**Background**

Warehouses and small factories that wrap a few dozen mixed pallets a shift can't always carry each one to a fixed machine. They need a self-propelled pallet stretch wrapper with powered pre-stretch: it drives round a load standing on the floor and winds film on it from bottom to top. One operator takes it from load to load.

**Goals**

- Wrap loads of 800 by 800 mm and more in plan, up to 2.0 m high. The film reaches 40 mm down a pallet of 144 mm and 100 mm past the load's top.
- Stretch film by at least 200 per cent, and pull it onto the load with up to 150 N.
- Run at 30 m/min or more, corners included, without a fence.
- Wrap 80 loads on one charge, and recharge overnight.
- While it wraps, stop on touching a person and push with no more than 150 N. Anything that descends stops on touching a foot.

**Constraints**

- 400 machines a year.
- Film rolls: 508 mm wide, 76 mm core, up to 300 mm across and 20 kg.
- On-board supply of 24 V; rated drive power 900 W; charging from 110 V.
- In use at most 2.9 m high. For transport at most 1.5 m high and 3.0 m long, made ready by hand.
- At most 400 kg, for a tail lift.
- Indoors, 5 to 40 °C, dusty concrete. Level where it wraps; slopes of 5 per cent between bays.
- One person can push it away without power.
- EN 415-6 applies.
- The maker builds machinery. It has machining, sheet-metal work, welding, coating and assembly, and regular suppliers of castings, forgings, plastics, rubber, extrusions, springs, electronics and catalogue components.

The designer's answer:

**What the numbers ask for**

1. **Film travel.** The film's lower edge must come down to 104 mm and its upper edge up to 2,100. A lift of 1,705 mm takes the edges from 87 to 2,300.

2. **Traction.** With a full roll I count 370 kg. Rolling at 2 per cent takes 73 N and film pull 150 N: 223 N, or 30 Nm at wheels of 270 mm. A 5 per cent slope without film takes 73 + 181 = 254 N, or 34 Nm. A 400 W transaxle gives 35 Nm, and 100 at its peak. A start at 0.5 m/s² on the slope needs 59.

**Following the load without steering power**

3. **A sprung steering and a feeler wheel.** Motor steering with distance sensors would need a fourth drive out of the 900 W, and would have to see clear film. Instead a spring turns the front wheels toward the load, and a lying pneumatic wheel holds them off.
   - The wheelbase is 560 mm and the lock 50 degrees, so the machine turns about a point 560/tan 50° = 470 mm from its middle, 135 outside the right rear wheel. That takes it round a corner.
   - With the steering straight, the spring gives about 30 Nm. Over the feeler's 421 mm of lead that is some 70 N on the load.
   - For loads under 1,000 wide, the feeler arm swings back from 40 to 25 degrees.

4. **Kingpin.** A hollow pin of 35 mm turns in two sealed 6007 bearings. Its 14 mm bore takes the leads to the bumper and tiller.

5. **Tiller.** Pulled down 40 degrees, it steers the machine from load to load. A gas spring raises it, and a fail-safe sensor allows wrapping only with the tiller upright.

**A mast that lies down**

6. **Fold, not telescope.** A telescopic mast breaks the rails where the carriage must pass. The whole mast swings forward about a pivot at 790 mm, after the hood is lifted off and the carriage run down. Folded, the machine is 1,272 mm high at most and 2,568 long.
   - Two hydraulic dampers slow it. Their lever grows to 140 mm as the mast comes to lie flat: 2 × 3,200 N × 0.14 m = 896 Nm there. I estimate 875 Nm with the carriage wrongly left at the top and 145 with it down. For the first 20 degrees they shorten freely and hold nothing, and then the lever is still short, so the carriage must be run down first. A catch must hold the mast upright until the lowered carriage frees it.
   - Four M10 bolts lock the mast upright; two lock it folded.

7. **Mast and lift.** Two bent halves of 3 mm S235 make a column of 194 by 190 with a 26 mm slot, and two aluminium channels are its rails.
   - Carriage and roll weigh about 64 kg, or 630 N. The 250 W worm gearmotor is rated at 950 N on the chain. It stands in the mast's foot, which keeps its 7 kg low.
   - The weight hangs some 0.2 m behind the rails on blades 0.21 m apart: 600 N, shared by four rollers. Each takes 150 N of its 400 from the weight; the film's pull adds at most 150 × 0.31/0.066/4 = 176.
   - A power-off brake holds the carriage, and a 100 kg inertia reel catches it if the chain fails.

**Stretching the film**

8. **Two geared rollers, one motor.** Separate motors would allow any stretch, but need another drive. Wheels of 22 and 77 teeth fix the ratio at 3.5, so the film grows by 250 per cent. The motor's 5.5 Nm on a 38 mm radius, less the 22/77 that the slow roller gives back, hold 203 N between the rollers.

9. **Pull control.** The film passes a roller on two arms, whose lever bears on a load cell. That signal sets the motor's speed. At 400 rpm the fast roller pays out 95 m/min, over twice the machine's speed.

**Meeting people**

10. **A sliding bumper.** Only the rear wheels brake. I reckon on 2.4 m/s² at a friction of 0.5, after 50 ms: 105 mm from 36 m/min, and about 120 in a right turn at 30, without the machine's swing. Fixed foam that crushes by 60 per cent would have to be 200 thick. Instead a foam horseshoe slides 150 mm on two 16 mm rods, in ball bushes. Its springs push with about 50 N at first and 130 at the end. Two switches open as it starts to move, and a contact strip feels a push from the side. The tiller's knee stands 34 behind the nose and yields 133 more.

11. **Under the carriage** hangs a 2 mm aluminium plate with 10 mm of travel over three switches. At the lift's top speed of 100 mm/s that leaves at most 0.1 s to stop.

**Supply and leads**

12. Two sealed 12 V, 100 Ah batteries stand low, ahead of the mast. They feed three bought drives through a 100 A fuse and a contactor. Every guard goes to a bought safety controller, which cuts the coils of the contactor and both brakes. The carriage's leads run in an energy chain inside the mast. The hood's are one harness with a plug.

**Making 400 a year**

- Chassis, fork, mast and carriage frame: laser-cut S235, bent where needed, welded and powder coated. Tabs place the mast's cheeks and the carriage wall. Shims fill the room left for welding scatter.
- Plates that hands meet: tumbled. Those too long for that get their edges milled.
- Shafts: sawn bar, threaded for end screws; C45, except for the front axle (S235) and the bumper's hardened rods. Rollers' journals and cups: turned.
- Rails and roller tubes: aluminium extrusion, sawn.
- Body and hood: rotationally moulded HDPE. Smaller covers: thermoformed ABS. Both suit this volume with simple moulds.
- Stretch rollers: NBR moulded onto tubes, true to their bored ends.
- Bought: transaxle, gearmotors, wheels, bearings, chain, dampers, gas spring, batteries, charger, drives, sensors and switches.

**Order of assembly, and service**

1. Weld and coat the frames.
2. Fit transaxle, rear wheels and kingpin housing to the chassis.
3. Build the fork with tiller, front wheels, bumper and feeler. Hang it in the housing, then hook in the spring.
4. Build the carriage on the bench. Journals are pressed into their bearings first, so no press force goes through the rollers.
5. Run the carriage into the mast from the top, and close the chain through a hatch.
6. Fit batteries and body, then shim, pin and bolt the mast.
7. Fit electrics and hood.

The hood lifts off four ball studs. The electrics plate comes out after its leads and two screws, and the load cell's amplifier with its own hatch.

**Check against the brief**

- Load height and film edges: met; 57 mm down the pallet, and 300 past a 2.0 m load.
- Load plan from 800 by 800: to be tested at the corners.
- Stretch: 250 per cent by the gears; whether the film needs more than the motor's 203 N is to be tested.
- Film pull of 150 N: missed in the carriage's upper half. There the controller holds it to 100 N, because the machine could rock back. The rear axle must move farther back; how far has to be worked out, as it widens the turn, takes load off the braked wheels and lets the machine lean farther before its rear lugs catch it.
- Speed: met on the straight, at up to 36 m/min; 30 round corners isn't shown and is to be tested. From 42 the stop would leave only 13 mm of the bumper's slide, so the controller must hold every run without a fence to 36: 30 + 75 = 105 mm. At full lock the nose goes, along its slide, 1/cos 50° = 1.56 times as far as the rear axle, 163 mm from 36, so right turns must be held to 30: (25 + 52) × 1.56 = 120 mm, and more because the machine's swing has to be stopped too. If that adds over 37 per cent to the energy, the slide's 150 mm run out. I expect it does, so it has to be worked out and the slide lengthened. By the tiller it turns left as tightly, which the steering sensor doesn't see, so all driving by the tiller must be held to 30 at most. The controller may allow more only on the straight in a fenced lane, and there 38 at most with the carriage high. The braking is to be tested.
- 80 loads a charge: to be tested. At 80 per cent discharge there are 1,920/80 = 24 Wh for each.
- Overnight charging: to be tested; 80 Ah at 12 A take 6.7 hours plus the final phase.
- Stop on touching a person: missed at the feeler wheel, which runs outside the bumper's width and has no switch, and in tight right turns at the body's left front, which the turned bumper leaves bare. The feeler's arm must yield straight backward on a spring, without swinging out into the load, and open a switch, and the body's left front needs a sensing bumper of its own; both must give way under 150 N for the whole stop. At the bumper, the springs' 130 N and the tiller's 15 make 145 of the 150; friction and the blow of its own mass come on top and are to be tested.
- Stop on a foot: to be tested.
- Rolls: met. The spindle's hubs are 74 mm for the 76 core, and the cover leaves room for 300 across.
- Supply: met, 24 V; 400 + 250 + 250 = 900 W; 110 V charger.
- Height in use: met, 2,600 mm with the beacon. Transport size: met, 1,272 by 2,568. Folding by hand: missed until the catch is designed, because a mast freed with the carriage high falls before the dampers have enough lever. Where the catch hooks in, and how the lowered carriage frees it, have to be worked out; the effort by hand is to be tested.
- Mass: met, 350 kg by estimate; to be weighed.
- Slopes: not shown; 5 per cent takes 34 of the drive's 35 Nm, a thin margin on a guessed rolling resistance; its peak helps on short climbs. The resistance has to be measured; if it's higher, the transaxle needs a slower gearbox. I estimate that the machine rocks back at 7 degrees with a full roll at the top, and that its rear lugs hold it up to 11. To be tested. The controller must allow driving by the tiller only with the carriage down.
- Temperature and dust: to be tested.
- Pushing without power: a knob lifts the brake and stays out; the force is to be tested.
- EN 415-6: to be assessed.

Weak spots that stay open: the stop depends on the floor's grip, which has to be measured on dusty concrete before the speeds are fixed. Down a 5 per cent slope from 36 m/min it takes 30 + 94 = 124 mm of the bumper's 150; from 42 it would take about 163. At full lock from 30 it takes (25 + 65) × 1.56 = 140 mm down that slope. The machine's swing takes that past 150, so the tiller's limit must be under 30. The steering has no damper, and its 70 N may shift very light loads. Tests must show if it needs one; the buyer has still to name his lightest load, and the spring must suit it.

The model that follows doesn't yet have the mast's catch, the rear axle farther back, the feeler's yielding arm, the left bumper or the front bumper's longer slide. Its controller's notes still allow 42 m/min, and 38 in right turns, and don't tie the tiller to a lowered carriage. These six hold up its release.

design.py (build123d, millimetres) builds the pieces and their assembly, and ends with product, the parts list, where each made piece names the folder of its shop programs. Its other words: bodies: what moves as one, the first standing still; joins: how the copies of a body hold; joints: a tree, each at 0 in the pose drawn; stops: copies that meet at the end of a range; loops: pins that close a linkage; couples: gears, screws, belts and cables; followers: pushed along until they touch; rolls: how it runs on the floor; springs: their two ends; cables: drawn only; order: each copy with the way it comes from, and how far; show: about six seconds of the product at work; along: threaded on before the wire is fixed; carries: the load of its use; yearly: how many are made in a year; spec: the ratings, loads, sizes and flows of such a product; drives: what moves each axis; tools: tool points with their payload. Part 1 of 5:

FILE: design.py
"""Self-propelled pallet stretch wrapper with a powered pre-stretch carriage. x is to its right, y forward, z up."""

import functools
import math

from build123d import *


# ---- Covers
BODY_HALF, BODY_REAR, BODY_CORNER = 318, -122, 48
BODY_STRAIGHT, BODY_SIDE_R, BODY_SIDE_TURN = 300, 620, 31  # the side runs straight, curves in, and meets the nose's arc
BODY_Z, BODY_WALL, BODY_EDGE, SEAM_EDGE = 285, 4, 20, 6
INSIDE_EDGE = 3.5  # behind the seam's edge, where the powder gathers
BODY_SKIRT = [(BODY_Z + BODY_EDGE, 0, 11), (394, 3, 3), (483, 6, 0)]  # rows: height over y = 0, tilt, inset
BODY_FLANK = [(489, 6, 6), (620, 7, 9), (750, 8, 19)]  # above the ledge
NOSE_HALF, NOSE_PROUD = 120, 8  # raised panel
SCOOP_R, SCOOP_DEPTH, SCOOP_AT, SCOOP_TURN, SCOOP_DIP = 36, 13, [(412, 588), (424, 502)], 11, 10
SEAM = [(-160, 720), (270, 688), (790, 584)]  # arc on which the hood lies
SEAM_GAP = 2  # the hood stands on rubber sockets, and the gap airs the batteries
BODY_SLOT = 110  # half the slot for the mast
TOP_OPENING, BOTTOM_OPENING = 48, 76  # insets
BODY_MOUNTS = [(s * x, y) for x, y in ((200, -60), (258, 230), (228, 470)) for s in (1, -1)]
HOOD_PINS, SOCKET_HOLE = [(s * 284, y) for y in (-20, 280) for s in (1, -1)], 12  # ball studs that snap into the hood's sockets
FLANK_LEAN, INLET_Y, RELEASE_Y = 2.9, 30, 200  # the mains inlet and the brake's release in the left flank
HOOD_ROWS = [(560, 8, 8), (900, 0, 34)]
HOOD_SHOULDER, HOOD_NOTCH, HOOD_NOTCH_Y = 16, 120, 78
CROWN_Y, CROWN_Z, CROWN_R, CROWN_FLAT, CROWN_ACROSS = -60, 868, 1400, 116, 420
FACET_AT, FACET_TILT, FACET_DIP = (-225, 300, 772), 34, 4  # the control facet on the left shoulder
TRAY_AT, TRAY_DIP, TRAY_T = (0, 84, 775), 12, 3  # the floor of its pocket
TRAY_CORNERS = [(114, -18, 8), (108, 330, 900), (76, 582, 24)]
POCKET_Y, POCKET_HALF, POCKET_DEEP, POCKET_DRAFT, POCKET_R = (4, 400), 93, 110, 4, 28
HOOD_DIP, TRAY_OPENING = 8, [(99, -22, 22), (99, 382, 22)]  # the hood's own z stands square to the seam
HOOD_FOOT, HOOD_FOOT_Z, HOOD_FOOT_DRAFT = [(90, 70, 40), (90, 340, 40)], 692, 25  # the flat on which the hood is set down
HOOD_OPENING = [(-60, -184, 20), (40, -184, 20), (40, 70, 20), (-60, 70, 20)]  # seen square to the facet
LID_MIDDLE, LID_LONG, LID_HALF, LID_T = 470, 180, (102, 84), 3
BUMPER_R, BUMPER_IN, BUMPER_Y, BUMPER_END = 325, 195, 345, (-50, 60)  # the legs end at these y, inside and outside
BUMPER_Z, BUMPER_SHOULDER, BUMPER_TOP, BUMPER_EDGE = 25, 106, 152, 16
HOOP_Z, HOOP_T, HOOP_END, CONTACT_STRIP = (41, 91), 5, -44, (16, 5)  # the steel hoop under the foam; the strip on it: height, thickness
PLUG_D, PLUG_HOLE, PLUG_DEEP, PLUG_Z = 44, 20, 14, 62  # the moulding's vent
HEAD_COVER = [(-102, -132, 26), (103, -132, 60), (345, -232, 30), (205, -372, 400), (40, -446, 330), (-102, -432, 30), (-56, -290, 300)]  # hollow on the left for a roll of 300
HEAD_COVER_Z, HEAD_COVER_T, HEAD_COVER_EDGE, HEAD_COVER_DRAFT = (603, 735), 3, 16, 3
COVER_POSTS = [(-52, -380), (-55, -175), (245, -222)]
EYE_AT, EYE_WAY, EYE_WINDOW, EYE_BACK = (293, -278, 668), -45, (24, 30), 34  # the window faces EYE_WAY; behind it the eye looks square to the right, at the load
PANEL_AT, PANEL_SIZE, PANEL_T = (10, -190), (92, 240), 1  # on the facet
STOP_BUTTON_AT = (0, 0)
BUTTONS, KEY_AT, GAUGE_AT, DISPLAY_AT = [(x, y) for x in (-22, 22) for y in (-38, 0, 38)], (0, -86), (-22, 86), (22, 86)
BUTTON_HOLE, SWITCH_HOLE = 16.5, 22.5
HARNESS_CLIP_AT = (-147, 405)  # the screw of the P-clip that grips the harness under the hood
CLIP_D = 10  # diameter of the cable, pipe or hose that it holds
CLIP_W = 12  # width of the steel band
CLIP_T = 0.8  # thickness of the band
CLIP_LINER = 1.5  # thickness of the rubber under the band
CLIP_BEND = 1.5  # inner radius of the upper leg's bend
CLIP_HOLE = 5.3  # screw hole
CLIP_HX = 13.0  # from the bundle's axis to the screw
CLIP_END = 19.0  # from the bundle's axis to the legs' end
CLIP_RUN = 5.34  # straight rubber on the lower leg
CLIP_ARC = 285  # how far the rubber goes round the loop
CLIP_WIDE = 14.4  # width over the rubber
CLIP_R, CLIP_LEGS = CLIP_D / 2 + CLIP_LINER + CLIP_T, 2 * CLIP_T + 0.2  # the harness's height in it; both legs

# ---- Chassis
DECK_Z, DECK_T = 260, 10
TUB_HALF, TUB_REAR, TUB_FRONT, TUB_Z, TUB_T, TUB_CHIN = 245, -125, 335, 58, 8, 110
DECK = [(TUB_HALF, TUB_REAR, 3), (TUB_HALF, 165, 30), (275, 200, 30), (272, 420, 400), (205, 610, 250), (0, 722, 200)]
CROSS_Y, CROSS_NOTCH, CROSS_HOLES = 215, (45, 135, 208), [(-180, 150), (180, 150)]  # the holes hold it while its edges are broken
DECK_CABLES, DECK_CABLE_D = [(-150, 140), (-203, 140)], 25
FIT_SHIM = 1.5  # room left in welded openings; it is filled with a shim of 1, 1.5 or 2, as measured
AXLE_Y, WHEEL_D, WHEEL_W, WHEEL_X = 15, 270, 70, 265
AXLE_Z, AXLE_SLOT = WHEEL_D / 2, 24
AXLE_PCD, AXLE_KEY = 70, (36, 32)  # the transaxle's flanges: four M8; the key's middle from the tyre's inner face, and its length
LUG_X, LUG_Z, LUG_SIZE, LUG_T, LUG_HOLES = 180, 35, (76, 66, 97), 4, [(-13, 57), (13, 57)]  # they catch the machine if it rocks back
LUG_SIDE, LUG_KNEE = 20, 16  # above the knee their sides are so shallow that the carriage comes down behind them
CHEEK_X, CHEEK_T, CHEEK_FRONT, CHEEK_TABS, TAB_W, TAB_PLAY = 98.6, 8, 116, (-50, 70), 40, 0.2
CHEEK = [(-100, DECK_Z), (CHEEK_FRONT, DECK_Z), (CHEEK_FRONT, 605, 20), (70, 680, 60), (70, 825, 20), (-90, 825, 20), (-100, 640, 200)]
FOLD_AT, FOLD_STOP_R, FOLD_RANGE, FOLD_LOCKS = (30, 790), 90, 90, [(-30, 615), (35, 615)]
FOLD_CATCH_R = 55  # two of the lock screws go in here to hold the mast folded
# The mast goes over centre as it folds, with 145 N m if the carriage is down and 875 if it is at the top. Two dampers on an arm of 140 let it sink at 12 degrees a second at most.
DAMPER_X, DAMPER_HEAD_Z, DAMPER_PIN, DAMPER_LUG = 80, 665, (12, 16), (44, 23, 10)  # pin: diameter, length; lug: foot, reach, thickness
DAMPER_KEY_HOLE = 20  # the lower pins go in through the cheeks
BATTERY, BATTERY_LEDGE, BATTERY_POSTS, BATTERY_STOP = (175, 345, 285), (9.5, 19), (-140, 140), (100, 6, 12)  # each battery stands against welded stops, behind it and between the two
BATTERY_AT = ((BATTERY[0] + BATTERY_STOP[1]) / 2, 344)
CLAMP_X, CLAMP_LONG, CLAMP_T, CLAMP_HOLES, CLAMP_FRONT_X = (-9, 36), 70, 3, [(14, -20), (14, 20)], 100  # toe and heel, from the battery's foot
CLAMP_SLIDE = 4  # each way: the cases vary by 2
CHARGER, CHARGER_AT, CHARGER_HOLES = (70, 120, 190), (-175, 30), [(0, -70), (0, 70)]
CONTROLLER, CONTROLLER_AT = (70, 120, 110), (175, 30)  # the safety controller, with the charger's holes
RACK_HALF, RACK_TOP, RACK_T, RACK_FIXING = 225, 675, 4, 545  # the plate for the electrics: two screws above the batteries hold it, and it lifts out
RACK_FEET, RACK_FOOT, RACK_CABLES = (-70, 70), (13, 14), [(-48, 480), (-16, 480)]  # its feet stand in the deck: their width, the hole
RACK_EAR, HARNESS_SOCKET_AT = (262, 622), (242, 650)  # the ear's lower corner, and the socket in it for the hood's harness
DRIVE, DRIVES_AT, DRIVE_HOLES = (90, 110, 36), [(-160, 365), (0, 365), (160, 365)], [(0, -62), (0, 62)]
BOARD, BOARD_AT, BOARD_HOLES, BOARD_LIFT = (200, 100, 1.6), (0, 615), [(x, y) for x in (-94, 0, 94) for y in (-44, 44)], 10
SOCKETS = {"steering sensor": (-56, 40), "safety": (-26, 40), "panel": (22, 40), "carriage": (54, 40), "beacon": (79, 40), "supply": (-58, -40),
           "film drive": (-38, -40), "lift drive": (-14, -40), "traction drive": (12, -40), "brake": (36, -40), "contactor": (56, -40), "lift brake": (78, -40)}  # on the board
FUSE_AT, CHARGE_FUSE_AT, FUSE_BLOCK_AT, CONTACTOR_AT = ((x, BOARD_AT[1]) for x in (-190, -140, 135, 193))  # all above the batteries
SWITCHGEAR_HOLES = [(0, -42), (0, 42)]

# ---- Steering; its own x is to its right and y ahead, from the kingpin
KINGPIN_Y, STEER = 575, 50
KINGPIN_D, KINGPIN_BORE, KINGPIN_SPACER = 35, 14, 40
KINGPIN_SEAT, KINGPIN_RING, KINGPIN_LIP, KINGPIN_COLLAR, CLIP_GROOVE = 62, 14, 54, 42, (33, 1.6)  # two bearings 6007 and a circlip DIN 471
HOUSING_D, HOUSING_FLANGE, HOUSING_PCD = 76, 110, 93
DISC_R, DISC_Z, DISC_T = 125, 205, 10
DISC_HOLES = [(-80, -30), (80, -30)]  # they hold the plate while its edges are broken
POST_D, POST_H, POST_GROOVE, STOP_R, SPRING_R, SPRING_ANCHOR = 20, 32, 14, 100, 110, (95, 95)
SPRING_D, SPRING_WIRE = 30, 4
TURN_SENSOR_R, TURN_SLOT, TURN_FROM, SENSOR_GAP = 70, 16, 18, 2.5  # a slot in the steering plate comes under the sensor in a right turn
FORK_HALF, FORK_T = 32, 8
FORK_HOLE = (40, 100)  # behind the wheel; it holds the plate while its edges are broken
FORK = [(-40, 45, 15), (-40, DISC_Z), (240, DISC_Z, 200), (388, 188, 24), (382, 138, 24), (324, 72, 20)]
FRONT_D, FRONT_W, FRONT_HUB, FRONT_X, SHAFT_D = 200, 50, 58, 61, 20
ARM_ROOT, ARM_ANGLE, ARM_REACH, ARM_TUBE = (165, 45), 40, 585, (45, 3, 7)  # tube: side, wall, corner
ARM_Z, ARM_BENDS, ARM_R, ARM_BOLTS = (DISC_Z - ARM_TUBE[0] / 2, 252), (215, 400), 140, (25, 95)
ARM_WIDE, NUT_BAR = 25, (110, 30, 10)  # for loads under 1,000 wide the arm is swung back to this angle, which keeps the rear wheel off their corners
FEELER_D, FEELER_W, FEELER_Z, FEELER_HUB, FEELER_SHAFT, FEELER_TOP = 286, 90, 113, 74, 16, 350
BOSS_SHANK, BOSS_COLLAR, BOSS_SLEEVE = (24, 60), (38, 20), (26, 72)  # diameter, length
TILLER_AT, TILLER_TUBE, TILLER_RANGE = (355, 163), (60, 30, 2, 6), 40  # tube: width, depth, wall, corner
TILLER_RISE, TILLER_LEAN, TILLER_LEGS, TILLER_R = 42, 9.5, (95, 385, 508), 260  # legs: tail, to the knee, from the knee
TAIL_PIN, TILLER_CABLE, STRUT_AT, STRUT_X = 75, 225, (122, 194), 49.8
# The tiller's knee stands 34 behind the bumper's nose, so it gives way too: 133 at the knee, against 15 N. Its tail pin runs out along the gas spring's fork, and its weight brings it back.
TILLER_YIELD, STRUT_FORK = 22, 40  # degrees backward; the fork's length from the pin
TILLER_SENSOR, TILLER_SENSOR_AT, TILLER_SENSOR_HOLES = (40, 40, 20), (118, 160), [(-14, 0), (14, 0)]  # its face from the tiller's pin: distance, angle
SHELF, FLAG_T, FLAG_FOOT, FLAG_TURN = (26, 6), 10, (-50, -20), 3  # the sensor's shelf; the flag on the tail, which it sees within so many degrees of upright
LOOP_D, LOOP_WALL, LOOP_HALF, LOOP_HIGH, LOOP_R, LOOP_DROP = 16, 1.5, 155, 208, 40, 42
BAR_Y, BAR_Z, BAR_HALF, BAR_TUBE = 190, 70, 186, (60, 30, 4, 8)  # its front face and its middle; tube: height, depth, wall, corner
# Only the rear wheels brake. On a floor with a friction of 0.5 they stop it at 2.4 m/s2, after 50 ms: in 140 from 42 m/min. The bumper slides 150, and its foam is in reserve.
BUMP = 150
ROD_X, ROD_D, ROD_LEAD, ROD_LUG_T = 160, 16, 0.5, 8
BLOCK, BLOCK_Y, BLOCK_BOLTS = (50, BAR_TUBE[0]), (-30, BAR_Y - BAR_TUBE[1]), [(x, z) for x in (-17, 17) for z in (-15, 15)]
BUSH_SEAT, SPRING_WELL = (28, 70), 45  # for a linear ball bush 16 x 28 x 70; the front one lies behind the spring
# A step of 800 N on the bumper's nose sets the hoop down on two rests 1 under it. They take 730 N each, and no bush gets more than 1,200 of its static 2,350.
REST = [(-25, 60, 4), (25, 60, 4), (25, 165, 20), (42, 195, 10), (42, 225, 4), (15, 225, 10), (-25, 150, 20)]  # from its rod
REST_T, REST_BOLTS = 10, [(-17, 128), (17, 128)]
SWITCH, SWITCH_Y, SWITCH_HOLES, SWITCH_STROKE, FORK_CABLE = (30, 60, 18), 5, [(-10, 20), (10, 20)], 4, (132, 125)

# ---- Mast
MAST_HALF, MAST_Y, MAST_Z, MAST_T = 97, (-120, 70), (270, 2491), 3
RECESS_HALF, RAIL_Y, SLOT_HALF = 56, -87, 13
RAIL_X, RAIL_W, RAIL_MOUTH, RAIL_T, RAIL_Z = 33, 40, 16, 3, 345
RAIL_SCREWS, TIE_SCREW, HEAD_SCREW = (400, 820, 1394, 1966, 2212, 2232), 2384, 2475
WELD_NUTS = {5: (10, 4, 7), 6: (11, 5, 8)}  # DIN 929: across flats, height, the pilot and its hole
STRIP_W, STRIP_T, STRIP_Z = 50, 3, 640
DOUBLER_Y, DOUBLER_Z, DOUBLER_T = (-60, 58), (590, 815), 10
FOOT_Z, FOOT_HALF, FOOT_T, FOOT_SCREW_Z, FOOT_FRONT_X = (278, 335), 88, 6, 318, 50
FOOT_GUARD = 390  # the rear flange rises so high, between the slot and the sprocket
STOP_SIZE, STOP_TOP = (100, 41, 43), 343
FOOT_BAR, FOOT_BAR_X, FOOT_BAR_Z = [(42, 262, 3), (42, 270, 1), (86, 270, 4), (86, 297, 4)], 76, 284  # the lower end sensor sees it
TIE_Z, TIE_HALF, TIE_HOLE, HEAD_T = (2364, 2456), 50, (2401, 16), 6
LIMIT_Z, LIMIT_W, LIMIT_T, LIMIT_SCREW = (2298, 2356), 36, 6, 2337
CAP_Z, CAP_T, CAP_EDGE, CAP_DRAFT, CAP_POSTS = (MAST_Z[1] + HEAD_T, 2550), 3, 9, 3, [(-60, -25), (60, -25)]
CAP = [(x * MAST_HALF, MAST_Y[k], 14) for x, k in ((1, 0), (1, 1), (-1, 1), (-1, 0))]
BEACON_AT, BEACON = (0, 20), (60, 50)
CHAIN_PITCH, CHAIN_LINKS, SPROCKET_TEETH, SPROCKET_AT = 12.7, 340, 15, (-22, 335)  # chain 08B-1
CHAIN_R = CHAIN_PITCH / 2 / math.sin(math.pi / SPROCKET_TEETH)
CHAIN_SPAN = (CHAIN_LINKS - SPROCKET_TEETH) * CHAIN_PITCH / 2
GEARBOX_HOLES, LIFT_KEY = [(x, y) for x in (24, 76) for y in (-57, 13)], (11, 25)
YOKE, YOKE_SCREWS = (40, 100, 4, 40), (-10, 10)  # box tube: width, height, wall, length
MAST_CABLES, MAST_CABLE_D, HEAD_CABLE = [(48, 700), (28, 614)], 25, (-50, 45)
CARRIER_X, CARRIER_Y, CARRIER_FIXED, CARRIER_END, CARRIER_HOLES = -60, (-61, 55), 1280, (30, 24, 40), (10, 30)  # the energy chain: its lane, its two legs, its fixed end
PARTITION, PARTITION_T, PARTITION_Z = [(-18, MAST_Y[1] - MAST_T), (-42, MAST_Y[1] - MAST_T), (-42, -48)], 1.5, (345, 1250)  # between it and the lift chain
HATCH_AT, HATCH, HATCH_LAP, HATCH_T = (-25, 1335), (110, 170), 22, 2  # a hand hole in the left wall for the chain's links
ARRESTER_AT, ARRESTER, ARRESTER_HOLES = (57, -15), (44, 100, 110), [(0, -35), (0, 35)]

# ---- Carriage; its own z starts on the bottom plate
CARRIAGE_Z, PLATE_T, TOP_Z = 505, 6, 640
WALL_Y, WALL_X, WALL_T, WALL_TURN, WALL_WING = -140, (-77, 100), 4, 25, 150
WALL_TABS = (-40, 45)  # they stand in notches of both plates
WALL_SCREWS = [(137, z) for z in (75, 285, 546)]  # along the wing, height
PLATE_RIM = [(337, -236, 24), (200, -368, 350), (20, -452, 300), (-160, -412, 300), (-283, -312, 45)]
BOTTOM_PLATE = [(101, WALL_Y, 50), *PLATE_RIM, (-210, -170, 30), (-125, -170, 12), (-108, WALL_Y, 12)]  # cut back to leave 25 at the left lug
CRUSH_ROOT, CRUSH_TONGUE_Y, CRUSH_TONGUE_Z = 129, (-151, -189), -17  # the crush plate passes behind the rear lugs, and two raised tongues reach over them
CRUSH_PLATE = [(106, WALL_Y, 10), (CRUSH_ROOT, CRUSH_TONGUE_Y[0]), (CRUSH_ROOT, -195, 2), (236, -195, 40), *PLATE_RIM, (-223, -195, 20), (-CRUSH_ROOT, -195, 2), (-CRUSH_ROOT, CRUSH_TONGUE_Y[0]), (-112, WALL_Y, 10)]
CRUSH_TONGUES = {1: [(224, CRUSH_TONGUE_Y[1], 3), (224, -181, 3), (142, CRUSH_TONGUE_Y[0], 10)], -1: [(222, CRUSH_TONGUE_Y[1], 3), (222, -164, 10), (142, CRUSH_TONGUE_Y[0], 10)]}  # right and left
CRUSH_Z, CRUSH_T, CRUSH_TRAVEL, CRUSH_PIN_D, CRUSH_PINS = -36, 2, 10, 10, [(-125, -335), (-20, -175), (200, -310)]  # its top face hangs so far down
CRUSH_SWITCH, CRUSH_SWITCH_X, CRUSH_SWITCH_HOLES, BOTTOM_CABLE = (16, 30, 19), -30, [(0, -20), (0, 20)], (112, -185)  # one beside each pin
TROLLEY_HALF, TROLLEY_Z, TROLLEY_BOLTS = 76, (195, 560), [(x, z) for x in (-60, 60) for z in (255, 500)]
BLADE_Z, BLADE_H, BLADE_TIP = (290, 500), 40, -95  # the middles of the lower and the upper blades
STUD_ROLLER, ROLLER_COLLAR, ROLLER_STAGGER = (26, 8), 4, 6  # one on each face of a blade: diameter, width
GUIDE_Z, GUIDE_D, GUIDE_PIN = (332, 542), 33.6, (10, 30)  # side wheels, in the left rail only: the right one may lie 2 off
GUIDE_Y = (MAST_Y[0] + RAIL_Y) / 2
LIMIT_SENSORS, TROLLEY_CABLE, ANCHOR_Z = [(RAIL_X, 542), (-62, 214)], (0, 420), 480
CARRIER_MOVING, CABLE_ARM_X, CABLE_ARM_T = 350, -7, 3
SENSOR_OUT, FLOAT = 5.5, 0.5  # how far the end sensors stand out; end play between two bearings
# At the bottom the film's edge is 87 over the floor, 57 down the side of a pallet of 144; at the top its other edge is at 2,300.
LIFT_RANGE = (STOP_TOP - (BLADE_Z[0] - BLADE_H / 2) - CARRIAGE_Z, LIMIT_Z[0] - (BLADE_Z[1] + BLADE_H / 2) - CARRIAGE_Z)
MODULE, PINION_TEETH, GEAR_TEETH, GEAR_FACE, BACKLASH = 2, 22, 77, 20, 0.16  # 3.5 to 1: 250% of stretch
GEAR_HUB, GEAR_FLANGE, GEAR_PCD, GEAR_WASHER = 36, (74, 8), 56, (6.4, 18, 1.6)  # the acetal gear is screwed to a steel hub, which takes the key
FAST_AT, SLOW_ANGLE, MOTOR_ANGLE = (58, -345), 112.5, 33
ROLLER_D, ROLLER_TUBE, ROLLER_Z, ROLLER_END, ROLLER_SPIGOT = 76, (70, 3), (12, 522), 4, 20  # for film 508 wide
NECK_D, NECK_Z, ROLLER_PIN_Z, PLUG_Z0 = 35, 560, 612, 2
CUP_SEAT, CUP_D, CUP_FLANGE, CUP_SPIGOT, CUP_PCD, CUP_H = 41.98, 49, 70, 44, 60, 13.5  # bearing 6004
IDLER_D, IDLER_WALL, IDLER_SHAFT, IDLER_GAP = 30, 4, 15, 10
IDLERS_AT, SENSING_AT = [(-41, -399), (294, -242)], (137, -287)
TENSION_ARM, TENSION_ANGLE, TENSION_ARM_Z, TENSION_ARM_T = 68, 65, (4, 622), 10  # an arm at each end of the sensing roller
LEVER_ANGLE, LEVER_REACH, LEVER_T, TENSION_RANGE = -75, 62, 12, 4
SPINDLE_AT, HUB_D, HUB_FLANGE, LOWER_HUB_Z, UPPER_HUB_Z = (-222, -300), 74, 86, (2, 14, 90), (325, 370, 397)  # for a film core of 76
BOX_CORNERS, BOX_TOP, BOX_T, BOX_NOTCH = [(140, -262), (92, -240), (80, -172)], 300, 2, (68, 17)  # from so far along the wing, the lower tension arm passes under it
GUARD_CORNERS, GUARD_TOP = [(138, -254), (98, -242)], 608
TOP_CABLE, AMPLIFIER, AMPLIFIER_AT = (150, -181), (50, 80, 28), (55, 190)
BOX_OPENING, BOX_LAP, BOX_HATCH_T = (58, 120), 15, 3  # the amplifier comes out through the wing, on its hatch
SENSING_KEY_HOLE = 13  # in both plates, for the sensing roller's screws
TROLLEY_CABLE_D, TOP_CABLE_D = 25, 16  # holes for grommets


LOW = (Align.CENTER, Align.CENTER, Align.MIN)
SIDES = (1, -1)


def polar(r, angle, at=(0, 0)):
    return at[0] + r * math.cos(math.radians(angle)), at[1] + r * math.sin(math.radians(angle))


def ring_of(count, r, start=0, at=(0, 0)):
    return [polar(r, start + k * 360 / count, at) for k in range(count)]


def mirrored(half):
    """A whole outline from its right half."""
    return [*half, *[(-p[0], *p[1:]) for p in half[::-1] if p[0]]]


def rounded_path(corners, closed=True):
    """Lines through corners (x, y) or (x, y, radius), with those radii."""
    points, edges, marks = [Vector(c[0], c[1]) for c in corners], [], []
    for k, (p, c) in enumerate(zip(points, corners)):
        if len(c) < 3 or not c[2]:
            marks.append((p, None, p))
            continue
        a, b = (points[k - 1] - p).normalized(), (points[(k + 1) % len(points)] - p).normalized()
        half = math.acos(a.dot(b)) / 2
        marks.append((p + a * c[2] / math.tan(half), p + (a + b).normalized() * (c[2] / math.sin(half) - c[2]), p + b * c[2] / math.tan(half)))
    for k, (start, middle, end) in enumerate(marks):
        if middle is not None:
            edges.append(Edge.make_three_point_arc(start, middle, end))
        if (closed or k + 1 < len(marks)) and (marks[(k + 1) % len(marks)][0] - end).length > 1e-5:
            edges.append(Edge.make_line(end, marks[(k + 1) % len(marks)][0]))
    return Wire(edges)


def outline(corners):
    """The face inside corners (x, y) or (x, y, radius)."""
    face = Face(rounded_path(corners))
    return face if face.normal_at().Z > 0 else -face


def bent(line, t, r):
    """The section of a sheet of thickness t that lies to the left of line, bent with the inside radius r."""
    points = [Vector(*p) for p in line]
    ways = [(b - a).normalized() for a, b in zip(points, points[1:])]
    near, far = [], []
    for p, a, b in zip(points, [ways[0], *ways], [*ways, ways[-1]]):
        turn = a.cross(b).Z
        q = p + Vector(-(a + b).Y, (a + b).X) * t / (1 + a.dot(b))
        near.append((p.X, p.Y, 0 if abs(turn) < 1e-9 else r + t * (turn > 0)))
        far.append((q.X, q.Y, 0 if abs(turn) < 1e-9 else r + t * (turn < 0)))
    return outline(near + far[::-1])


def front(y):
    """A sketch plane with x and z at that y; it faces -y."""
    return Plane.XZ.offset(-y)


def side(x):
    """A sketch plane with y and z at that x; it faces +x."""
    return Plane.YZ.offset(x)


def level(z):
    return Plane.XY.offset(z)


def facing(at, way, x=None):
    """The place whose z axis stands at that point and looks that way."""
    return Plane(origin=at, z_dir=way, x_dir=x).location


def prism(face, plane, amount):
    return Solid.extrude(plane * face, plane.z_dir * amount)


def bores(plane, places, d, depth, both=False):
    """Round holes from a plane, along its normal."""
    return [Solid.make_cylinder(d / 2, abs(depth) * (1 + both), Plane(plane.from_local_coords((*p, -abs(depth) if both else min(depth, 0))), plane.x_dir, plane.z_dir)) for p in places]


def turned(section):
    """The solid of a half section (radius, z) or (radius, z, fillet) about z."""
    return Solid.revolve(Plane.XZ * outline(section), 360, Axis.Z)


# ---------------------------------------------------------------- covers
def plan(inset, nose=0):
    """The body's outline from above; nose: how far the front panel stands proud."""
    half, rear, corner, r = BODY_HALF - inset, BODY_REAR + inset, max(BODY_CORNER - inset, 10), BODY_SIDE_R - inset
    centre = (BODY_HALF - BODY_SIDE_R, BODY_STRAIGHT)
    meet = polar(r, BODY_SIDE_TURN, centre)
    tip_r = meet[0] / math.cos(math.radians(BODY_SIDE_TURN))
    tip = (0, meet[1] - tip_r * math.sin(math.radians(BODY_SIDE_TURN)))
    ramp = [math.degrees(math.acos(x / (tip_r + inset))) for x in (NOSE_HALF + 2 * nose, NOSE_HALF)] if nose else [80, 80]
    arcs = [((half - corner, rear), polar(corner, -45, (half - corner, rear + corner)), (half, rear + corner)), ((half, rear + corner), (half, BODY_STRAIGHT)),
            ((half, BODY_STRAIGHT), polar(r, BODY_SIDE_TURN / 2, centre), meet)]
    if nose:
        arcs += [(meet, polar(tip_r, 45, tip), polar(tip_r, ramp[0], tip)), (polar(tip_r, ramp[0], tip), polar(tip_r + nose, ramp[1], tip))]
    last = arcs[-1][-1]
    arcs += [(last, polar(tip_r + nose, 90, tip), (-last[0], last[1])), *[[(-x, y) for x, y in a[::-1]] for a in arcs[::-1]], ((corner - half, rear), (half - corner, rear))]
    return Wire([Edge.make_three_point_arc(*a) if len(a) == 3 else Edge.make_line(*a) for a in arcs])


def lofted(bands, inset, nose=0):
    """A solid through bands of rows; each band is smooth, and they meet in creases."""
    rings = [[Pos(0, 0, z) * Rot(-tilt, 0, 0) * plan(back + inset, nose) for z, tilt, back in rows] for rows in bands]
    walls = [f for band in rings for f in Shell.make_loft(band).faces()]
    return Solid(Shell([Face(rings[0][0]), *walls, Face(rings[-1][-1])])).fix()


def under_seam(lift):
    """All that lies under the hood's seam, raised by lift."""
    arc = Edge.make_three_point_arc(*SEAM)
    centre, r = arc.arc_center, arc.radius + lift
    ends = [(y, centre.Y + math.sqrt(r * r - (y - centre.X) ** 2)) for y, _ in SEAM]
    rim = Wire([Edge.make_three_point_arc(*ends), *Wire.make_polygon([ends[2], (ends[2][0], 0), (ends[0][0], 0), ends[0]], close=False).edges()])
    return prism(Face(rim), side(-400), 800)


def crown(lift):
    """All that lies under the hood's crown, raised by lift."""
    r, top = CROWN_ACROSS + lift, CROWN_R + lift
    out = math.tan(math.radians(20)) * r
    brow = polar(300, -40, (CROWN_FLAT + out, top))
    section = outline(mirrored([(CROWN_FLAT + out, top, r), brow, (brow[0], 800)]))
    return Pos(0, CROWN_Y, CROWN_Z - CROWN_R) * Rot(10, 0, 0) * Solid.revolve(Plane.XZ * section, 60, Axis((0, 0, 0), (-1, 0, 0)))


def crown_at(y, lift=0):
    """The plane that touches the flat middle of the crown over y."""
    way = Vector(0, y - CROWN_Y, math.sqrt(CROWN_R ** 2 - (y - CROWN_Y) ** 2)) / CROWN_R
    return Plane(origin=Vector(0, CROWN_Y, CROWN_Z - CROWN_R) + way * (CROWN_R + lift), x_dir=(1, 0, 0), z_dir=way)


HOOD = Rot(-HOOD_DIP, 0, 0)
FACET = Plane(Pos(FACET_AT) * Rot(-FACET_DIP, 0, 0) * Rot(0, -FACET_TILT, 0))


@functools.cache
def body_form(wall):
    low, _, tuck = BODY_SKIRT[0]
    edge = [(low - up, 0, tuck + BODY_EDGE - wall - out) for out, up in (polar(BODY_EDGE - wall, a) for a in (90, 67.5, 45, 22.5, 0))]
    ledge = [(z - 0.4 * wall, tilt, back) for z, tilt, back in (BODY_SKIRT[-1], BODY_FLANK[0])]
    with BuildPart() as form:
        add(lofted([edge, [*BODY_SKIRT[:-1], ledge[0]], ledge, [ledge[1], *BODY_FLANK[1:]]], wall, NOSE_PROUD))
        add(under_seam(-wall - SEAM_GAP), mode=Mode.INTERSECT)
        fillet(form.faces().sort_by_distance((0, 300, 700))[0].edges(), INSIDE_EDGE if wall else SEAM_EDGE)
        for s in SIDES:
            for y, z in SCOOP_AT:
                x = BODY_HALF - BODY_SIDE_R + math.sqrt(BODY_SIDE_R ** 2 - (y - BODY_STRAIGHT) ** 2) - BODY_FLANK[1][2] + SCOOP_R - SCOOP_DEPTH
                with Locations(Pos(s * x, y, z) * Rot(0, 0, s * SCOOP_TURN) * Rot(90 - SCOOP_DIP, 0, 0)):
                    Cylinder(SCOOP_R + wall, 420, rotation=(0, 0, 90 - 90 * s), mode=Mode.SUBTRACT)
    return form.part


@functools.cache
def hood_form(wall):
    with BuildPart() as form:
        add(lofted([HOOD_ROWS], wall))
        add(crown(-wall), mode=Mode.INTERSECT)
        split(bisect_by=FACET.offset(-wall), keep=Keep.BOTTOM)
        tops = [f for f in form.faces() if f.normal_at().Z > 0.6]
        fillet([e for f in tops for e in f.edges() if sum(e in g.edges() for g in tops) == 1], HOOD_SHOULDER - wall)
        add(under_seam(wall), mode=Mode.SUBTRACT)
        fillet(form.faces().sort_by_distance((0, 300, 600))[0].edges(), SEAM_EDGE - wall)
        notch = mirrored([(HOOD_NOTCH + wall, -200), (HOOD_NOTCH + wall, HOOD_NOTCH_Y + wall, 8 + wall)])
        add(prism(outline(notch), level(600), 400), mode=Mode.SUBTRACT)
        foot = drafted(mirrored(HOOD_FOOT), level(HOOD_FOOT_Z + wall), 40, -HOOD_FOOT_DRAFT, wall * math.tan(math.radians(45 - HOOD_FOOT_DRAFT / 2)))
        add(HOOD * foot.fillet(10 - wall, foot.faces().sort_by(Axis.Z)[0].edges()))
        if wall:
            cheeks = form.faces().filter_by(lambda f: abs(f.normal_at().Z) < 0.001 and abs(f.center().X) < HOOD_NOTCH + 2 * wall and f.center().Y < HOOD_NOTCH_Y + 2 * wall)
            fillet([e for f in cheeks for e in f.edges() if sum(e in g.edges() for g in cheeks) == 1], 1.5)
    return form.part


def horseshoe(r, end):
    """The face within a half circle round the bumper's centre and two legs that end at that y."""
    return outline(mirrored([(r, end), (r, BUMPER_Y + r, r)]))


def band(r, t, z, end):
    """A strip of thickness t, bent round that face."""
    return prism(horseshoe(r + t, end) - horseshoe(r, end - 1), level(z[0]), z[1] - z[0])


def seam_at(x, y):
    """The plane that touches the hood's side of the seam over x, y."""
    arc = Edge.make_three_point_arc(*SEAM)
    up = math.sqrt(arc.radius ** 2 - (y - arc.arc_center.X) ** 2)
    return Plane(origin=(x, y, arc.arc_center.Y + up), z_dir=(0, y - arc.arc_center.X, up))


def drafted(corners, plane, height, draft, inset=0):
    """A solid that rises from an outline on a plane and leans in by draft."""
    rims = [inside(corners, inset + h * math.tan(math.radians(draft))) for h in (0, height)]
    return Solid.make_loft([plane * rounded_path(rims[0]), plane.offset(height) * rounded_path(rims[1])], ruled=True)


def inside(corners, by):
    """Corners (x, y, radius) of an outline, moved in."""
    points = [Vector(c[0], c[1]) for c in corners]
    ways = [(b - a).normalized() for a, b in zip(points, points[1:] + points[:1])]
    pairs, hand = list(zip(ways[-1:] + ways, ways)), math.copysign(1, sum(a.cross(b).Z for a, b in zip(points, points[1:] + points[:1])))
    moved = [p + Vector(-(a + b).Y, (a + b).X) * hand * by / (1 + a.dot(b)) for p, (a, b) in zip(points, pairs)]
    return [(p.X, p.Y, c[2] - by * math.copysign(1, hand * a.cross(b).Z)) for p, c, (a, b) in zip(moved, corners, pairs)]


def left_flank(y):
    """The plane that touches the body's left flank on its middle row."""
    z, tilt, inset = BODY_FLANK[1]
    return Plane(Pos(0, 0, z) * Rot(-tilt, 0, 0) * Pos(inset - BODY_HALF, y) * Rot(0, FLANK_LEAN - 90, 0))


CLIP_SEAT = Plane(origin=seam_at(*HARNESS_CLIP_AT).origin, x_dir=(-1, 0, 0), z_dir=-seam_at(*HARNESS_CLIP_AT).z_dir)
STUD_SEATS, FLANK_SEATS = [seam_at(*p).offset(-SEAM_GAP) for p in HOOD_PINS], [left_flank(y) for y in (INLET_Y, RELEASE_Y)]


def make_body():
    with BuildPart() as body:
        add(body_form(0))
        add(body_form(BODY_WALL), mode=Mode.SUBTRACT)
        add(prism(Face(plan(TOP_OPENING)), level(560), 200), mode=Mode.SUBTRACT)
        add(prism(Face(plan(BOTTOM_OPENING)), level(BODY_Z - 1), 20), mode=Mode.SUBTRACT)
        with Locations((0, BODY_REAR, BODY_Z - 1)):
            Box(2 * BODY_SLOT, 2 * BOTTOM_OPENING + 20, 500, align=LOW, mode=Mode.SUBTRACT)
        add(bores(level(BODY_Z), BODY_MOUNTS, 9, 8, both=True), mode=Mode.SUBTRACT)
        add([b for seats, d in ((STUD_SEATS, 5.5), (FLANK_SEATS, SWITCH_HOLE)) for on in seats for b in bores(on, [(0, 0)], d, 8, both=True)], mode=Mode.SUBTRACT)
    return body.part


TRAY = Pos(TRAY_AT) * Rot(-TRAY_DIP, 0, 0)
POCKET = mirrored([(POCKET_HALF, POCKET_Y[0], POCKET_R), (POCKET_HALF, POCKET_Y[1], POCKET_R)])
PANEL = Plane(FACET.location * Pos(*PANEL_AT))
LID = mirrored([(LID_HALF[0], -LID_LONG / 2, 5), (LID_HALF[1], LID_LONG / 2, 30)])


def make_hood():
    own = HOOD.inverse()
    with BuildPart() as hood:
        add(own * hood_form(0))
        add(own * hood_form(BODY_WALL), mode=Mode.SUBTRACT)
        add(own * (prism(outline(HOOD_OPENING), FACET, -450) & under_seam(2 * BODY_WALL)), mode=Mode.SUBTRACT)
        add(prism(outline(mirrored(TRAY_OPENING)), level(770), 130), mode=Mode.SUBTRACT)
        add([own * b for b in bores(PANEL, BUTTONS, BUTTON_HOLE, 8, both=True)], mode=Mode.SUBTRACT)
        add([own * b for b in bores(PANEL, [KEY_AT, GAUGE_AT, DISPLAY_AT], SWITCH_HOLE, 8, both=True) + bores(FACET, [STOP_BUTTON_AT], SWITCH_HOLE, 8, both=True)], mode=Mode.SUBTRACT)
        add([own * b for p in HOOD_PINS for b in bores(seam_at(*p), [(0, 0)], SOCKET_HOLE, 6, both=True)], mode=Mode.SUBTRACT)
        add([own * b for b in bores(CLIP_SEAT, [(0, 0)], 5.5, 6, both=True)], mode=Mode.SUBTRACT)
    return hood.part


@functools.cache
def tray_form(lift):
    """All that lies under the tray's lower face, raised by lift."""
    with BuildPart() as form:
        add(TRAY.inverse() * crown(lift))
        add(drafted(inside(mirrored(TRAY_CORNERS), -16), level(-6), 150, 3), mode=Mode.INTERSECT)
        pocket = drafted(POCKET, Plane(origin=(0, 0, POCKET_DEEP), x_dir=(-1, 0, 0), z_dir=(0, 0, -1)), POCKET_DEEP - lift, POCKET_DRAFT, lift)
        pocket = pocket.fillet(12 - lift, pocket.faces().sort_by(Axis.Z)[0].edges())
        add([pocket, prism(outline(inside(POCKET, lift)), level(POCKET_DEEP), 30)], mode=Mode.SUBTRACT)
        fillet(next(f for f in form.faces() if f.inner_wires()).inner_wires()[0].edges(), 2 + lift)
    return form.part


def make_tray():
    with BuildPart() as tray:
        add(tray_form(TRAY_T))
        add(tray_form(0), mode=Mode.SUBTRACT)
        add(prism(outline(mirrored(TRAY_CORNERS)), level(-2), 200), mode=Mode.INTERSECT)
    return tray.part


def make_tray_cover():
    r = CROWN_R + TRAY_T
    with BuildPart() as cover:
        with BuildSketch(side(-LID_HALF[0])):
            with Locations((0, -r)):
                Circle(r + LID_T)
                Circle(r, mode=Mode.SUBTRACT)
        extrude(amount=2 * LID_HALF[0])
        add(prism(outline(LID), level(-10), 20), mode=Mode.INTERSECT)
    return cover.part


HOOP_OUT, CONTACT_Z = BUMPER_IN + HOOP_T, (HOOP_Z[0], HOOP_Z[0] + CONTACT_STRIP[0])


def make_bumper():  # soft polyurethane foam with its own skin; it sits on the hoop, and a push from any side reaches the contact strip
    section = outline([(BUMPER_IN, BUMPER_Z, BUMPER_EDGE), (BUMPER_R, BUMPER_Z, BUMPER_EDGE), (BUMPER_R, BUMPER_SHOULDER, 2 * BUMPER_EDGE), (BUMPER_IN, BUMPER_TOP, BUMPER_EDGE)])
    cut = Vector(BUMPER_END[1] - BUMPER_END[0], BUMPER_IN - BUMPER_R).normalized()
    with BuildPart() as bumper:
        add(Pos(0, BUMPER_Y) * Solid.revolve(Plane.XZ * section, 180, Axis.Z))
        for s in SIDES:
            add(prism(section if s > 0 else section.mirror(Plane.YZ), front(BUMPER_Y), 450))
        for s in SIDES:
            end = Plane(origin=(s * BUMPER_IN, BUMPER_END[0], 0), z_dir=(s * cut.X, cut.Y, 0))
            with Locations(end.location):
                Box(500, 500, 150, align=LOW, mode=Mode.SUBTRACT)
            fillet(bumper.faces().filter_by(end).sort_by_distance(end.origin)[0].edges(), 8)
        for r, top in ((HOOP_OUT, HOOP_Z[1]), (HOOP_OUT + CONTACT_STRIP[1], CONTACT_Z[1])):
            add(prism(horseshoe(r, BUMPER_END[0] - 10), level(0), top), mode=Mode.SUBTRACT)
        add(bores(front(BUMPER_Y + BUMPER_R), [(0, PLUG_Z)], PLUG_HOLE, PLUG_DEEP, both=True), mode=Mode.SUBTRACT)
    return bumper.part


def cup_form(corners, z, draft, edge, inset):
    """The outside of a formed cover, or with inset, what lies inside it."""
    form = drafted(corners, level(z[0]), z[1] - z[0] - inset, draft, inset)
    return form.fillet(edge - inset, form.faces().sort_by(Axis.Z)[-1].edges())


EYE = Plane(origin=EYE_AT, x_dir=(*polar(1, EYE_WAY + 90), 0), z_dir=(*polar(1, EYE_WAY), 0))


def make_carriage_cover():
    with BuildPart() as cover:
        add(cup_form(HEAD_COVER, HEAD_COVER_Z, HEAD_COVER_DRAFT, HEAD_COVER_EDGE, 0))
        add(cup_form(HEAD_COVER, HEAD_COVER_Z, HEAD_COVER_DRAFT, HEAD_COVER_EDGE, HEAD_COVER_T), mode=Mode.SUBTRACT)
        with BuildSketch(EYE):
            RectangleRounded(*EYE_WINDOW, 3.5)
        extrude(amount=15, both=True, mode=Mode.SUBTRACT)
        add(bores(level(HEAD_COVER_Z[1]), COVER_POSTS, 5.5, -8), mode=Mode.SUBTRACT)
    return cover.part


def make_mast_cap():
    with BuildPart() as cap:
        add(cup_form(CAP, CAP_Z, CAP_DRAFT, CAP_EDGE, 0))
        add(cup_form(CAP, CAP_Z, CAP_DRAFT, CAP_EDGE, CAP_T), mode=Mode.SUBTRACT)
        split(bisect_by=level(CAP_Z[0] + 0.5), keep=Keep.TOP)  # it sits on its standoffs, not on its rim
        add(bores(level(CAP_Z[1]), CAP_POSTS, 5.5, -8) + bores(level(CAP_Z[1]), [BEACON_AT], SWITCH_HOLE, -8), mode=Mode.SUBTRACT)
    return cap.part


def make_fascia():
    with BuildPart() as fascia:
        with BuildSketch():
            RectangleRounded(*PANEL_SIZE, 10)
            with Locations(*BUTTONS):
                Circle(BUTTON_HOLE / 2, mode=Mode.SUBTRACT)
            with Locations(KEY_AT, GAUGE_AT, DISPLAY_AT):
                Circle(SWITCH_HOLE / 2, mode=Mode.SUBTRACT)
        extrude(amount=PANEL_T)
    return fascia.part


# ---------------------------------------------------------------- chassis
KINGPIN = (0, KINGPIN_Y)
STOP_LEAD = STEER + 2 * math.degrees(math.asin(POST_D / 2 / STOP_R))
DISC_POSTS = [polar(SPRING_R, 0), polar(STOP_R, 180 + STOP_LEAD), polar(STOP_R, 180 - STOP_LEAD)]
DECK_POSTS = [SPRING_ANCHOR, polar(STOP_R, 180, KINGPIN)]
TURN_SENSOR_AT = polar(TURN_SENSOR_R, 90, KINGPIN)
CHEEKS_X, RACK_Y = [s * (CHEEK_X + CHEEK_T / 2) for s in SIDES], CHEEK_FRONT + RACK_T
HOUSING_BOLTS = ring_of(4, HOUSING_PCD / 2, 45)
AXLE_BOLTS = ring_of(4, AXLE_PCD / 2, 45, (AXLE_Y, AXLE_Z))
LUG_BOLTS = [(s * LUG_X + x, LUG_Z + z) for s in SIDES for x, z in LUG_HOLES]
CLAMPS = [((s * (BATTERY_AT[0] + BATTERY[0] / 2), BATTERY_AT[1]), 90 - 90 * s) for s in SIDES] + [((s * CLAMP_FRONT_X, BATTERY_AT[1] + BATTERY[1] / 2), 90) for s in SIDES]  # place, turn
CLAMP_BOLTS = [polar(y, turn + 90, polar(x, turn, at)) for at, turn in CLAMPS for x, y in CLAMP_HOLES]


def shifted(places, by):
    return [(x + by[0], y + by[1]) for x, y in places]


def holes(places, d):
    """Round holes in the sketch that is open."""
    return [Pos(*p) * Face(Wire.make_circle(d / 2)) for p in places]


def arc_slot(centre, r, start, end, width):
    ends = [polar(r + s * width / 2, a, centre) for a, s in ((start, 1), (end, 1), (end, -1), (start, -1))]
    hand = math.copysign(90, end - start)
    middles = [polar(r + width / 2, (start + end) / 2, centre), polar(width / 2, end + hand, polar(r, end, centre)), polar(r - width / 2, (start + end) / 2, centre), polar(width / 2, start - hand, polar(r, start, centre))]
    return Face(Wire([Edge.make_three_point_arc(a, m, b) for a, m, b in zip(ends, middles, ends[1:] + ends[:1])]))

def make_deck():
    with BuildPart() as deck:
        with BuildSketch(level(DECK_Z - DECK_T)):
            add(outline(mirrored(DECK)))
            add(holes([KINGPIN], KINGPIN_LIP) + holes(DECK_CABLES, DECK_CABLE_D) + holes(DECK_POSTS, 12.5), mode=Mode.SUBTRACT)
            add(holes(BODY_MOUNTS + CLAMP_BOLTS + shifted(HOUSING_BOLTS, KINGPIN), 8), mode=Mode.SUBTRACT)
            add(holes(shifted(CHARGER_HOLES, CHARGER_AT) + shifted(CHARGER_HOLES, CONTROLLER_AT), 6) + holes([TURN_SENSOR_AT], 12) + holes([(x, RACK_Y - RACK_T / 2) for x in RACK_FEET], RACK_FOOT[1]), mode=Mode.SUBTRACT)
            with Locations(*[(x, y) for x in CHEEKS_X for y in CHEEK_TABS]):
                Rectangle(CHEEK_T + TAB_PLAY, TAB_W + TAB_PLAY, mode=Mode.SUBTRACT)
        extrude(amount=DECK_T)
    return deck.part


def make_side_plate():
    top, rear = DECK_Z - DECK_T, TUB_REAR + TUB_T
    with BuildPart() as plate:
        with BuildSketch(side(-TUB_T / 2)):
            add(outline([(rear, TUB_Z), (TUB_FRONT, TUB_Z, TUB_CHIN), (TUB_FRONT, top), (rear, top)]))
            with Locations((AXLE_Y, AXLE_Z / 2)):
                SlotCenterToCenter(AXLE_Z, AXLE_SLOT, rotation=90, mode=Mode.SUBTRACT)
            add(holes(AXLE_BOLTS, 9), mode=Mode.SUBTRACT)
        extrude(amount=TUB_T)
    return plate.part


def make_rear_plate():
    with BuildPart() as plate:
        with BuildSketch(front(TUB_REAR + TUB_T)):
            add(outline(mirrored([(TUB_HALF, TUB_Z), (TUB_HALF, DECK_Z - DECK_T)])))
            add(holes(LUG_BOLTS, 8), mode=Mode.SUBTRACT)
        extrude(amount=TUB_T)
    return plate.part


def make_cross_wall():
    half, top, (left, right, floor) = TUB_HALF - TUB_T, DECK_Z - DECK_T, CROSS_NOTCH
    with BuildPart() as wall:
        with BuildSketch(front(CROSS_Y)):
            add(outline([(-half, TUB_Z), (half, TUB_Z), (half, top), (right, top), (right, floor, 10), (left, floor, 10), (left, top), (-half, top)]))
            add(holes(CROSS_HOLES, 8), mode=Mode.SUBTRACT)
        extrude(amount=TUB_T)
    return wall.part


def make_axle_shim():
    with BuildPart() as shim:
        with BuildSketch():
            Circle(AXLE_PCD / 2 + 10)
            with Locations((AXLE_PCD / 2, 0)):
                SlotCenterToCenter(AXLE_PCD, AXLE_SLOT, mode=Mode.SUBTRACT)
            add(holes(ring_of(4, AXLE_PCD / 2, 45), 9), mode=Mode.SUBTRACT)
        extrude(amount=FIT_SHIM)
    return shim.part


def make_cheek():  # tabs place it in the deck, and the pivot is drilled through both cheeks after welding
    with BuildPart() as cheek:
        with BuildSketch(side(-CHEEK_T / 2)):
            add(outline(CHEEK))
            with Locations(*[(y, DECK_Z) for y in CHEEK_TABS]):
                Rectangle(TAB_W, 2 * (DECK_T - 2))
            add(holes([FOLD_AT], 12.2) + holes([*FOLD_LOCKS, polar(FOLD_CATCH_R, -90 - FOLD_RANGE, FOLD_AT)], 12), mode=Mode.SUBTRACT)
            add([arc_slot(FOLD_AT, FOLD_STOP_R, -90.3, -89.7 - FOLD_RANGE, 13), *holes(DAMPER_EYES[:1], DAMPER_KEY_HOLE)], mode=Mode.SUBTRACT)
        extrude(amount=CHEEK_T)
        add(blind((0, CHEEK_FRONT, RACK_FIXING), (0, -1, 0), 5, 12), mode=Mode.SUBTRACT)
    return cheek.part


PITCHES = {3: 0.5, 4: 0.7, 5: 0.8, 6: 1, 8: 1.25, 10: 1.5}


def drill_tip(d):
    return d / 2 / math.tan(math.radians(59))


def blind(at, way, d, thread):
    """A blind tapped hole: the thread, and three pitches of core hole with the drill's point."""
    core, deep = round(d - PITCHES[d] + 0.01, 1), thread + 3 * PITCHES[d]
    return [facing(at, way) * turned([(0, 0), (d / 2, 0), (d / 2, thread), (core / 2, thread), (core / 2, deep), (0, deep + drill_tip(core))])]


def seat(at, way, reamed, drilled, deep):
    """A reamed seat, and the drill's point under it."""
    return facing(at, way) * turned([(0, 0), (reamed / 2, 0), (reamed / 2, deep), (drilled / 2, deep), (0, deep + drill_tip(drilled))])


def shoe(size, t, slope, knee=None):
    """A web on y = 0 with a floor and two sides toward -y; slope: how deep the sides are at the top, and down to the knee."""
    w, deep, high = size
    with BuildPart() as shoe:
        with BuildSketch():
            add(bent([(w / 2, -deep), (w / 2, 0), (-w / 2, 0), (-w / 2, -deep)], t, t))
        extrude(amount=high)
        with BuildSketch(side(0)):
            add(outline([(-2 * t - 1, 0), (-2 * t - 1, 2 * t + 1), (1, 2 * t + 1), (1, high), (-slope, high, 2), *[(-slope, knee, 10)] * bool(knee), (-deep, 3 * t + 1, 2), (-deep, 0, 2)]))
        extrude(amount=w, both=True, mode=Mode.INTERSECT)
        with BuildSketch(side(0)):
            add(bent([(-deep, 0), (0, 0), (0, 2 * t + 2)], t, t))
        extrude(amount=w / 2 - 2 * t - 1, both=True)
    return shoe.part


def make_rear_lug():
    with BuildPart() as lug:
        add(shoe(LUG_SIZE, LUG_T, LUG_SIDE, LUG_KNEE))
        add(bores(front(0), LUG_HOLES, 9, LUG_T), mode=Mode.SUBTRACT)
    return lug.part


def make_battery_clamp():  # its toe holds the ledge at the battery's foot
    (toe, heel), top = CLAMP_X, BATTERY_LEDGE[1] + CLAMP_T
    with BuildPart() as clamp:
        with BuildSketch(front(0)):
            add(bent([(heel, 0), (heel, top), (toe, top)], CLAMP_T, CLAMP_T))
        extrude(amount=CLAMP_LONG / 2, both=True)
        with BuildSketch(level(top)):
            with Locations(*CLAMP_HOLES):
                SlotCenterToCenter(2 * CLAMP_SLIDE, 9)
        extrude(amount=-CLAMP_T, mode=Mode.SUBTRACT)
    return clamp.part


def make_battery_stop():
    long, t, high = BATTERY_STOP
    with BuildPart() as stop:
        with BuildSketch(front(t / 2)):
            add(outline(mirrored([(long / 2, 0), (long / 2, high, 3)])))
        extrude(amount=t)
    return stop.part


def make_damper_lug():  # two stand on the deck, and two on the mast's front
    foot, reach, t = DAMPER_LUG
    with BuildPart() as lug:
        with BuildSketch(side(-t / 2)):
            add(outline(mirrored([(foot / 2, 0), (13, reach + 15, 12)])))
            add(holes([(0, reach)], 10), mode=Mode.SUBTRACT)
        extrude(amount=t)
    return lug.part


RACK_BOLTS = [(x, RACK_FIXING) for x in CHEEKS_X]
DRIVE_BOLTS = [p for at in DRIVES_AT for p in shifted(DRIVE_HOLES, at)] + [p for at in (FUSE_AT, CHARGE_FUSE_AT, FUSE_BLOCK_AT, CONTACTOR_AT) for p in shifted(SWITCHGEAR_HOLES, at)]


def make_electrics_plate():
    with BuildPart() as plate:
        with BuildSketch(front(RACK_Y)):
            add(outline([(RACK_HALF, DECK_Z, 8), (RACK_HALF, RACK_EAR[1], 8), (*RACK_EAR, 8), (RACK_EAR[0], RACK_TOP, 8), (-RACK_HALF, RACK_TOP, 8), (-RACK_HALF, DECK_Z, 8)]))
            with Locations(*[(x, DECK_Z) for x in RACK_FEET]):
                RectangleRounded(RACK_FOOT[0], 2 * DECK_T, 3)
            add(holes(RACK_BOLTS, 5.5) + holes(DRIVE_BOLTS, 4) + holes(shifted(BOARD_HOLES, BOARD_AT), 3) + holes(RACK_CABLES, MAST_CABLE_D) + holes([HARNESS_SOCKET_AT], SWITCH_HOLE), mode=Mode.SUBTRACT)
        extrude(amount=RACK_T)
    return plate.part


def make_logic_board():
    with BuildPart() as board:
        with BuildSketch():
            Rectangle(*BOARD[:2])
            add(holes(BOARD_HOLES, 3.2), mode=Mode.SUBTRACT)
        extrude(amount=BOARD[2])
    return board.part


# ---------------------------------------------------------------- steering
def sleeve_section(inside_d, outside_d, z0, z1, c=0.5):
    a, b = inside_d / 2, outside_d / 2
    return [(a + c, z0), (b - c, z0), (b, z0 + c), (b, z1 - c), (b - c, z1), (a + c, z1), (a, z1 - c), (a, z0 + c)]


def revolved(section):
    with BuildPart() as piece:
        with BuildSketch(Plane.XZ):
            add(outline(section))
        revolve(axis=Axis.Z)
    return piece.part


STACK = 2 * KINGPIN_RING + KINGPIN_SPACER
CLIP_Z = DECK_Z + STACK
HOUSING_SECTION = [(KINGPIN_SEAT / 2 + 0.8, 0), (HOUSING_FLANGE / 2 - 0.5, 0), (HOUSING_FLANGE / 2, 0.5), (HOUSING_FLANGE / 2, 10), (HOUSING_D / 2, 10), (HOUSING_D / 2, STACK + 4), (HOUSING_D / 2 - 1, STACK + 5),
                   (KINGPIN_LIP / 2 + 0.5, STACK + 5), (KINGPIN_LIP / 2, STACK + 4.5), (KINGPIN_LIP / 2, STACK), (KINGPIN_SEAT / 2, STACK), (KINGPIN_SEAT / 2, 0.8)]
KINGPIN_SECTION = [(KINGPIN_BORE / 2, DISC_Z), (KINGPIN_D / 2 - 0.5, DISC_Z), (KINGPIN_D / 2, DISC_Z + 0.5), (KINGPIN_D / 2, DISC_Z + DISC_T), (KINGPIN_COLLAR / 2, DISC_Z + DISC_T), (KINGPIN_COLLAR / 2, DECK_Z),
                   (KINGPIN_D / 2, DECK_Z), (KINGPIN_D / 2, CLIP_Z), (CLIP_GROOVE[0] / 2, CLIP_Z), (CLIP_GROOVE[0] / 2, CLIP_Z + CLIP_GROOVE[1]), (KINGPIN_D / 2, CLIP_Z + CLIP_GROOVE[1]),
                   (KINGPIN_D / 2, CLIP_Z + 5), (KINGPIN_D / 2 - 1, CLIP_Z + 6), (KINGPIN_BORE / 2, CLIP_Z + 6)]
SPACER_SECTION = sleeve_section(KINGPIN_LIP, KINGPIN_SEAT - 0.2, 0, KINGPIN_SPACER)
HOOK_Z = (DECK_Z - DECK_T - DISC_Z - DISC_T) / 2
POST_SECTION = [(0, -8), (5.5, -8), (6, -7.5), (6, 0), (POST_D / 2, 0), (POST_D / 2, HOOK_Z - 2.5), (POST_GROOVE / 2, HOOK_Z - 2.5), (POST_GROOVE / 2, HOOK_Z + 2.5), (POST_D / 2, HOOK_Z + 2.5),
                (POST_D / 2, POST_H - 1), (POST_D / 2 - 1, POST_H), (0, POST_H)]


def make_kingpin_housing():
    with BuildPart() as housing:
        add(revolved(HOUSING_SECTION))
        add(bores(Plane.XY, HOUSING_BOLTS, 9, 10), mode=Mode.SUBTRACT)
    return housing.part


def make_kingpin():
    return revolved(KINGPIN_SECTION)


def make_kingpin_spacer():
    return revolved(SPACER_SECTION)


def make_post():
    return revolved(POST_SECTION)


def on_arm(along, across=0):
    return polar(across, ARM_ANGLE + 90, polar(along, ARM_ANGLE, ARM_ROOT))


def make_steering_plate():
    lobe = ARM_BOLTS[1] + 22
    with BuildPart() as plate:
        with BuildSketch(level(DISC_Z)):
            add(outline([(-DISC_R, -DISC_R, DISC_R - 10), (DISC_R - 20, -DISC_R, DISC_R - 10), (*on_arm(lobe, -45), 15), (*on_arm(lobe, 30), 15), (70, DISC_R, 200), (-DISC_R, DISC_R, DISC_R - 10)]))
            add(holes([(0, 0)], KINGPIN_D + 0.3) + holes(DISC_POSTS, 12.5) + holes([on_arm(ARM_BOLTS[0])], 11) + holes(DISC_HOLES, 9), mode=Mode.SUBTRACT)
            add(arc_slot(on_arm(ARM_BOLTS[0]), ARM_BOLTS[1] - ARM_BOLTS[0], ARM_WIDE, ARM_ANGLE, 11), mode=Mode.SUBTRACT)
            add(arc_slot((0, 0), TURN_SENSOR_R, 90 + TURN_FROM, 90 + STEER, TURN_SLOT), mode=Mode.SUBTRACT)
        extrude(amount=DISC_T)
    return plate.part


TAIL_AT = polar(TAIL_PIN, TILLER_RISE + 180, TILLER_AT)
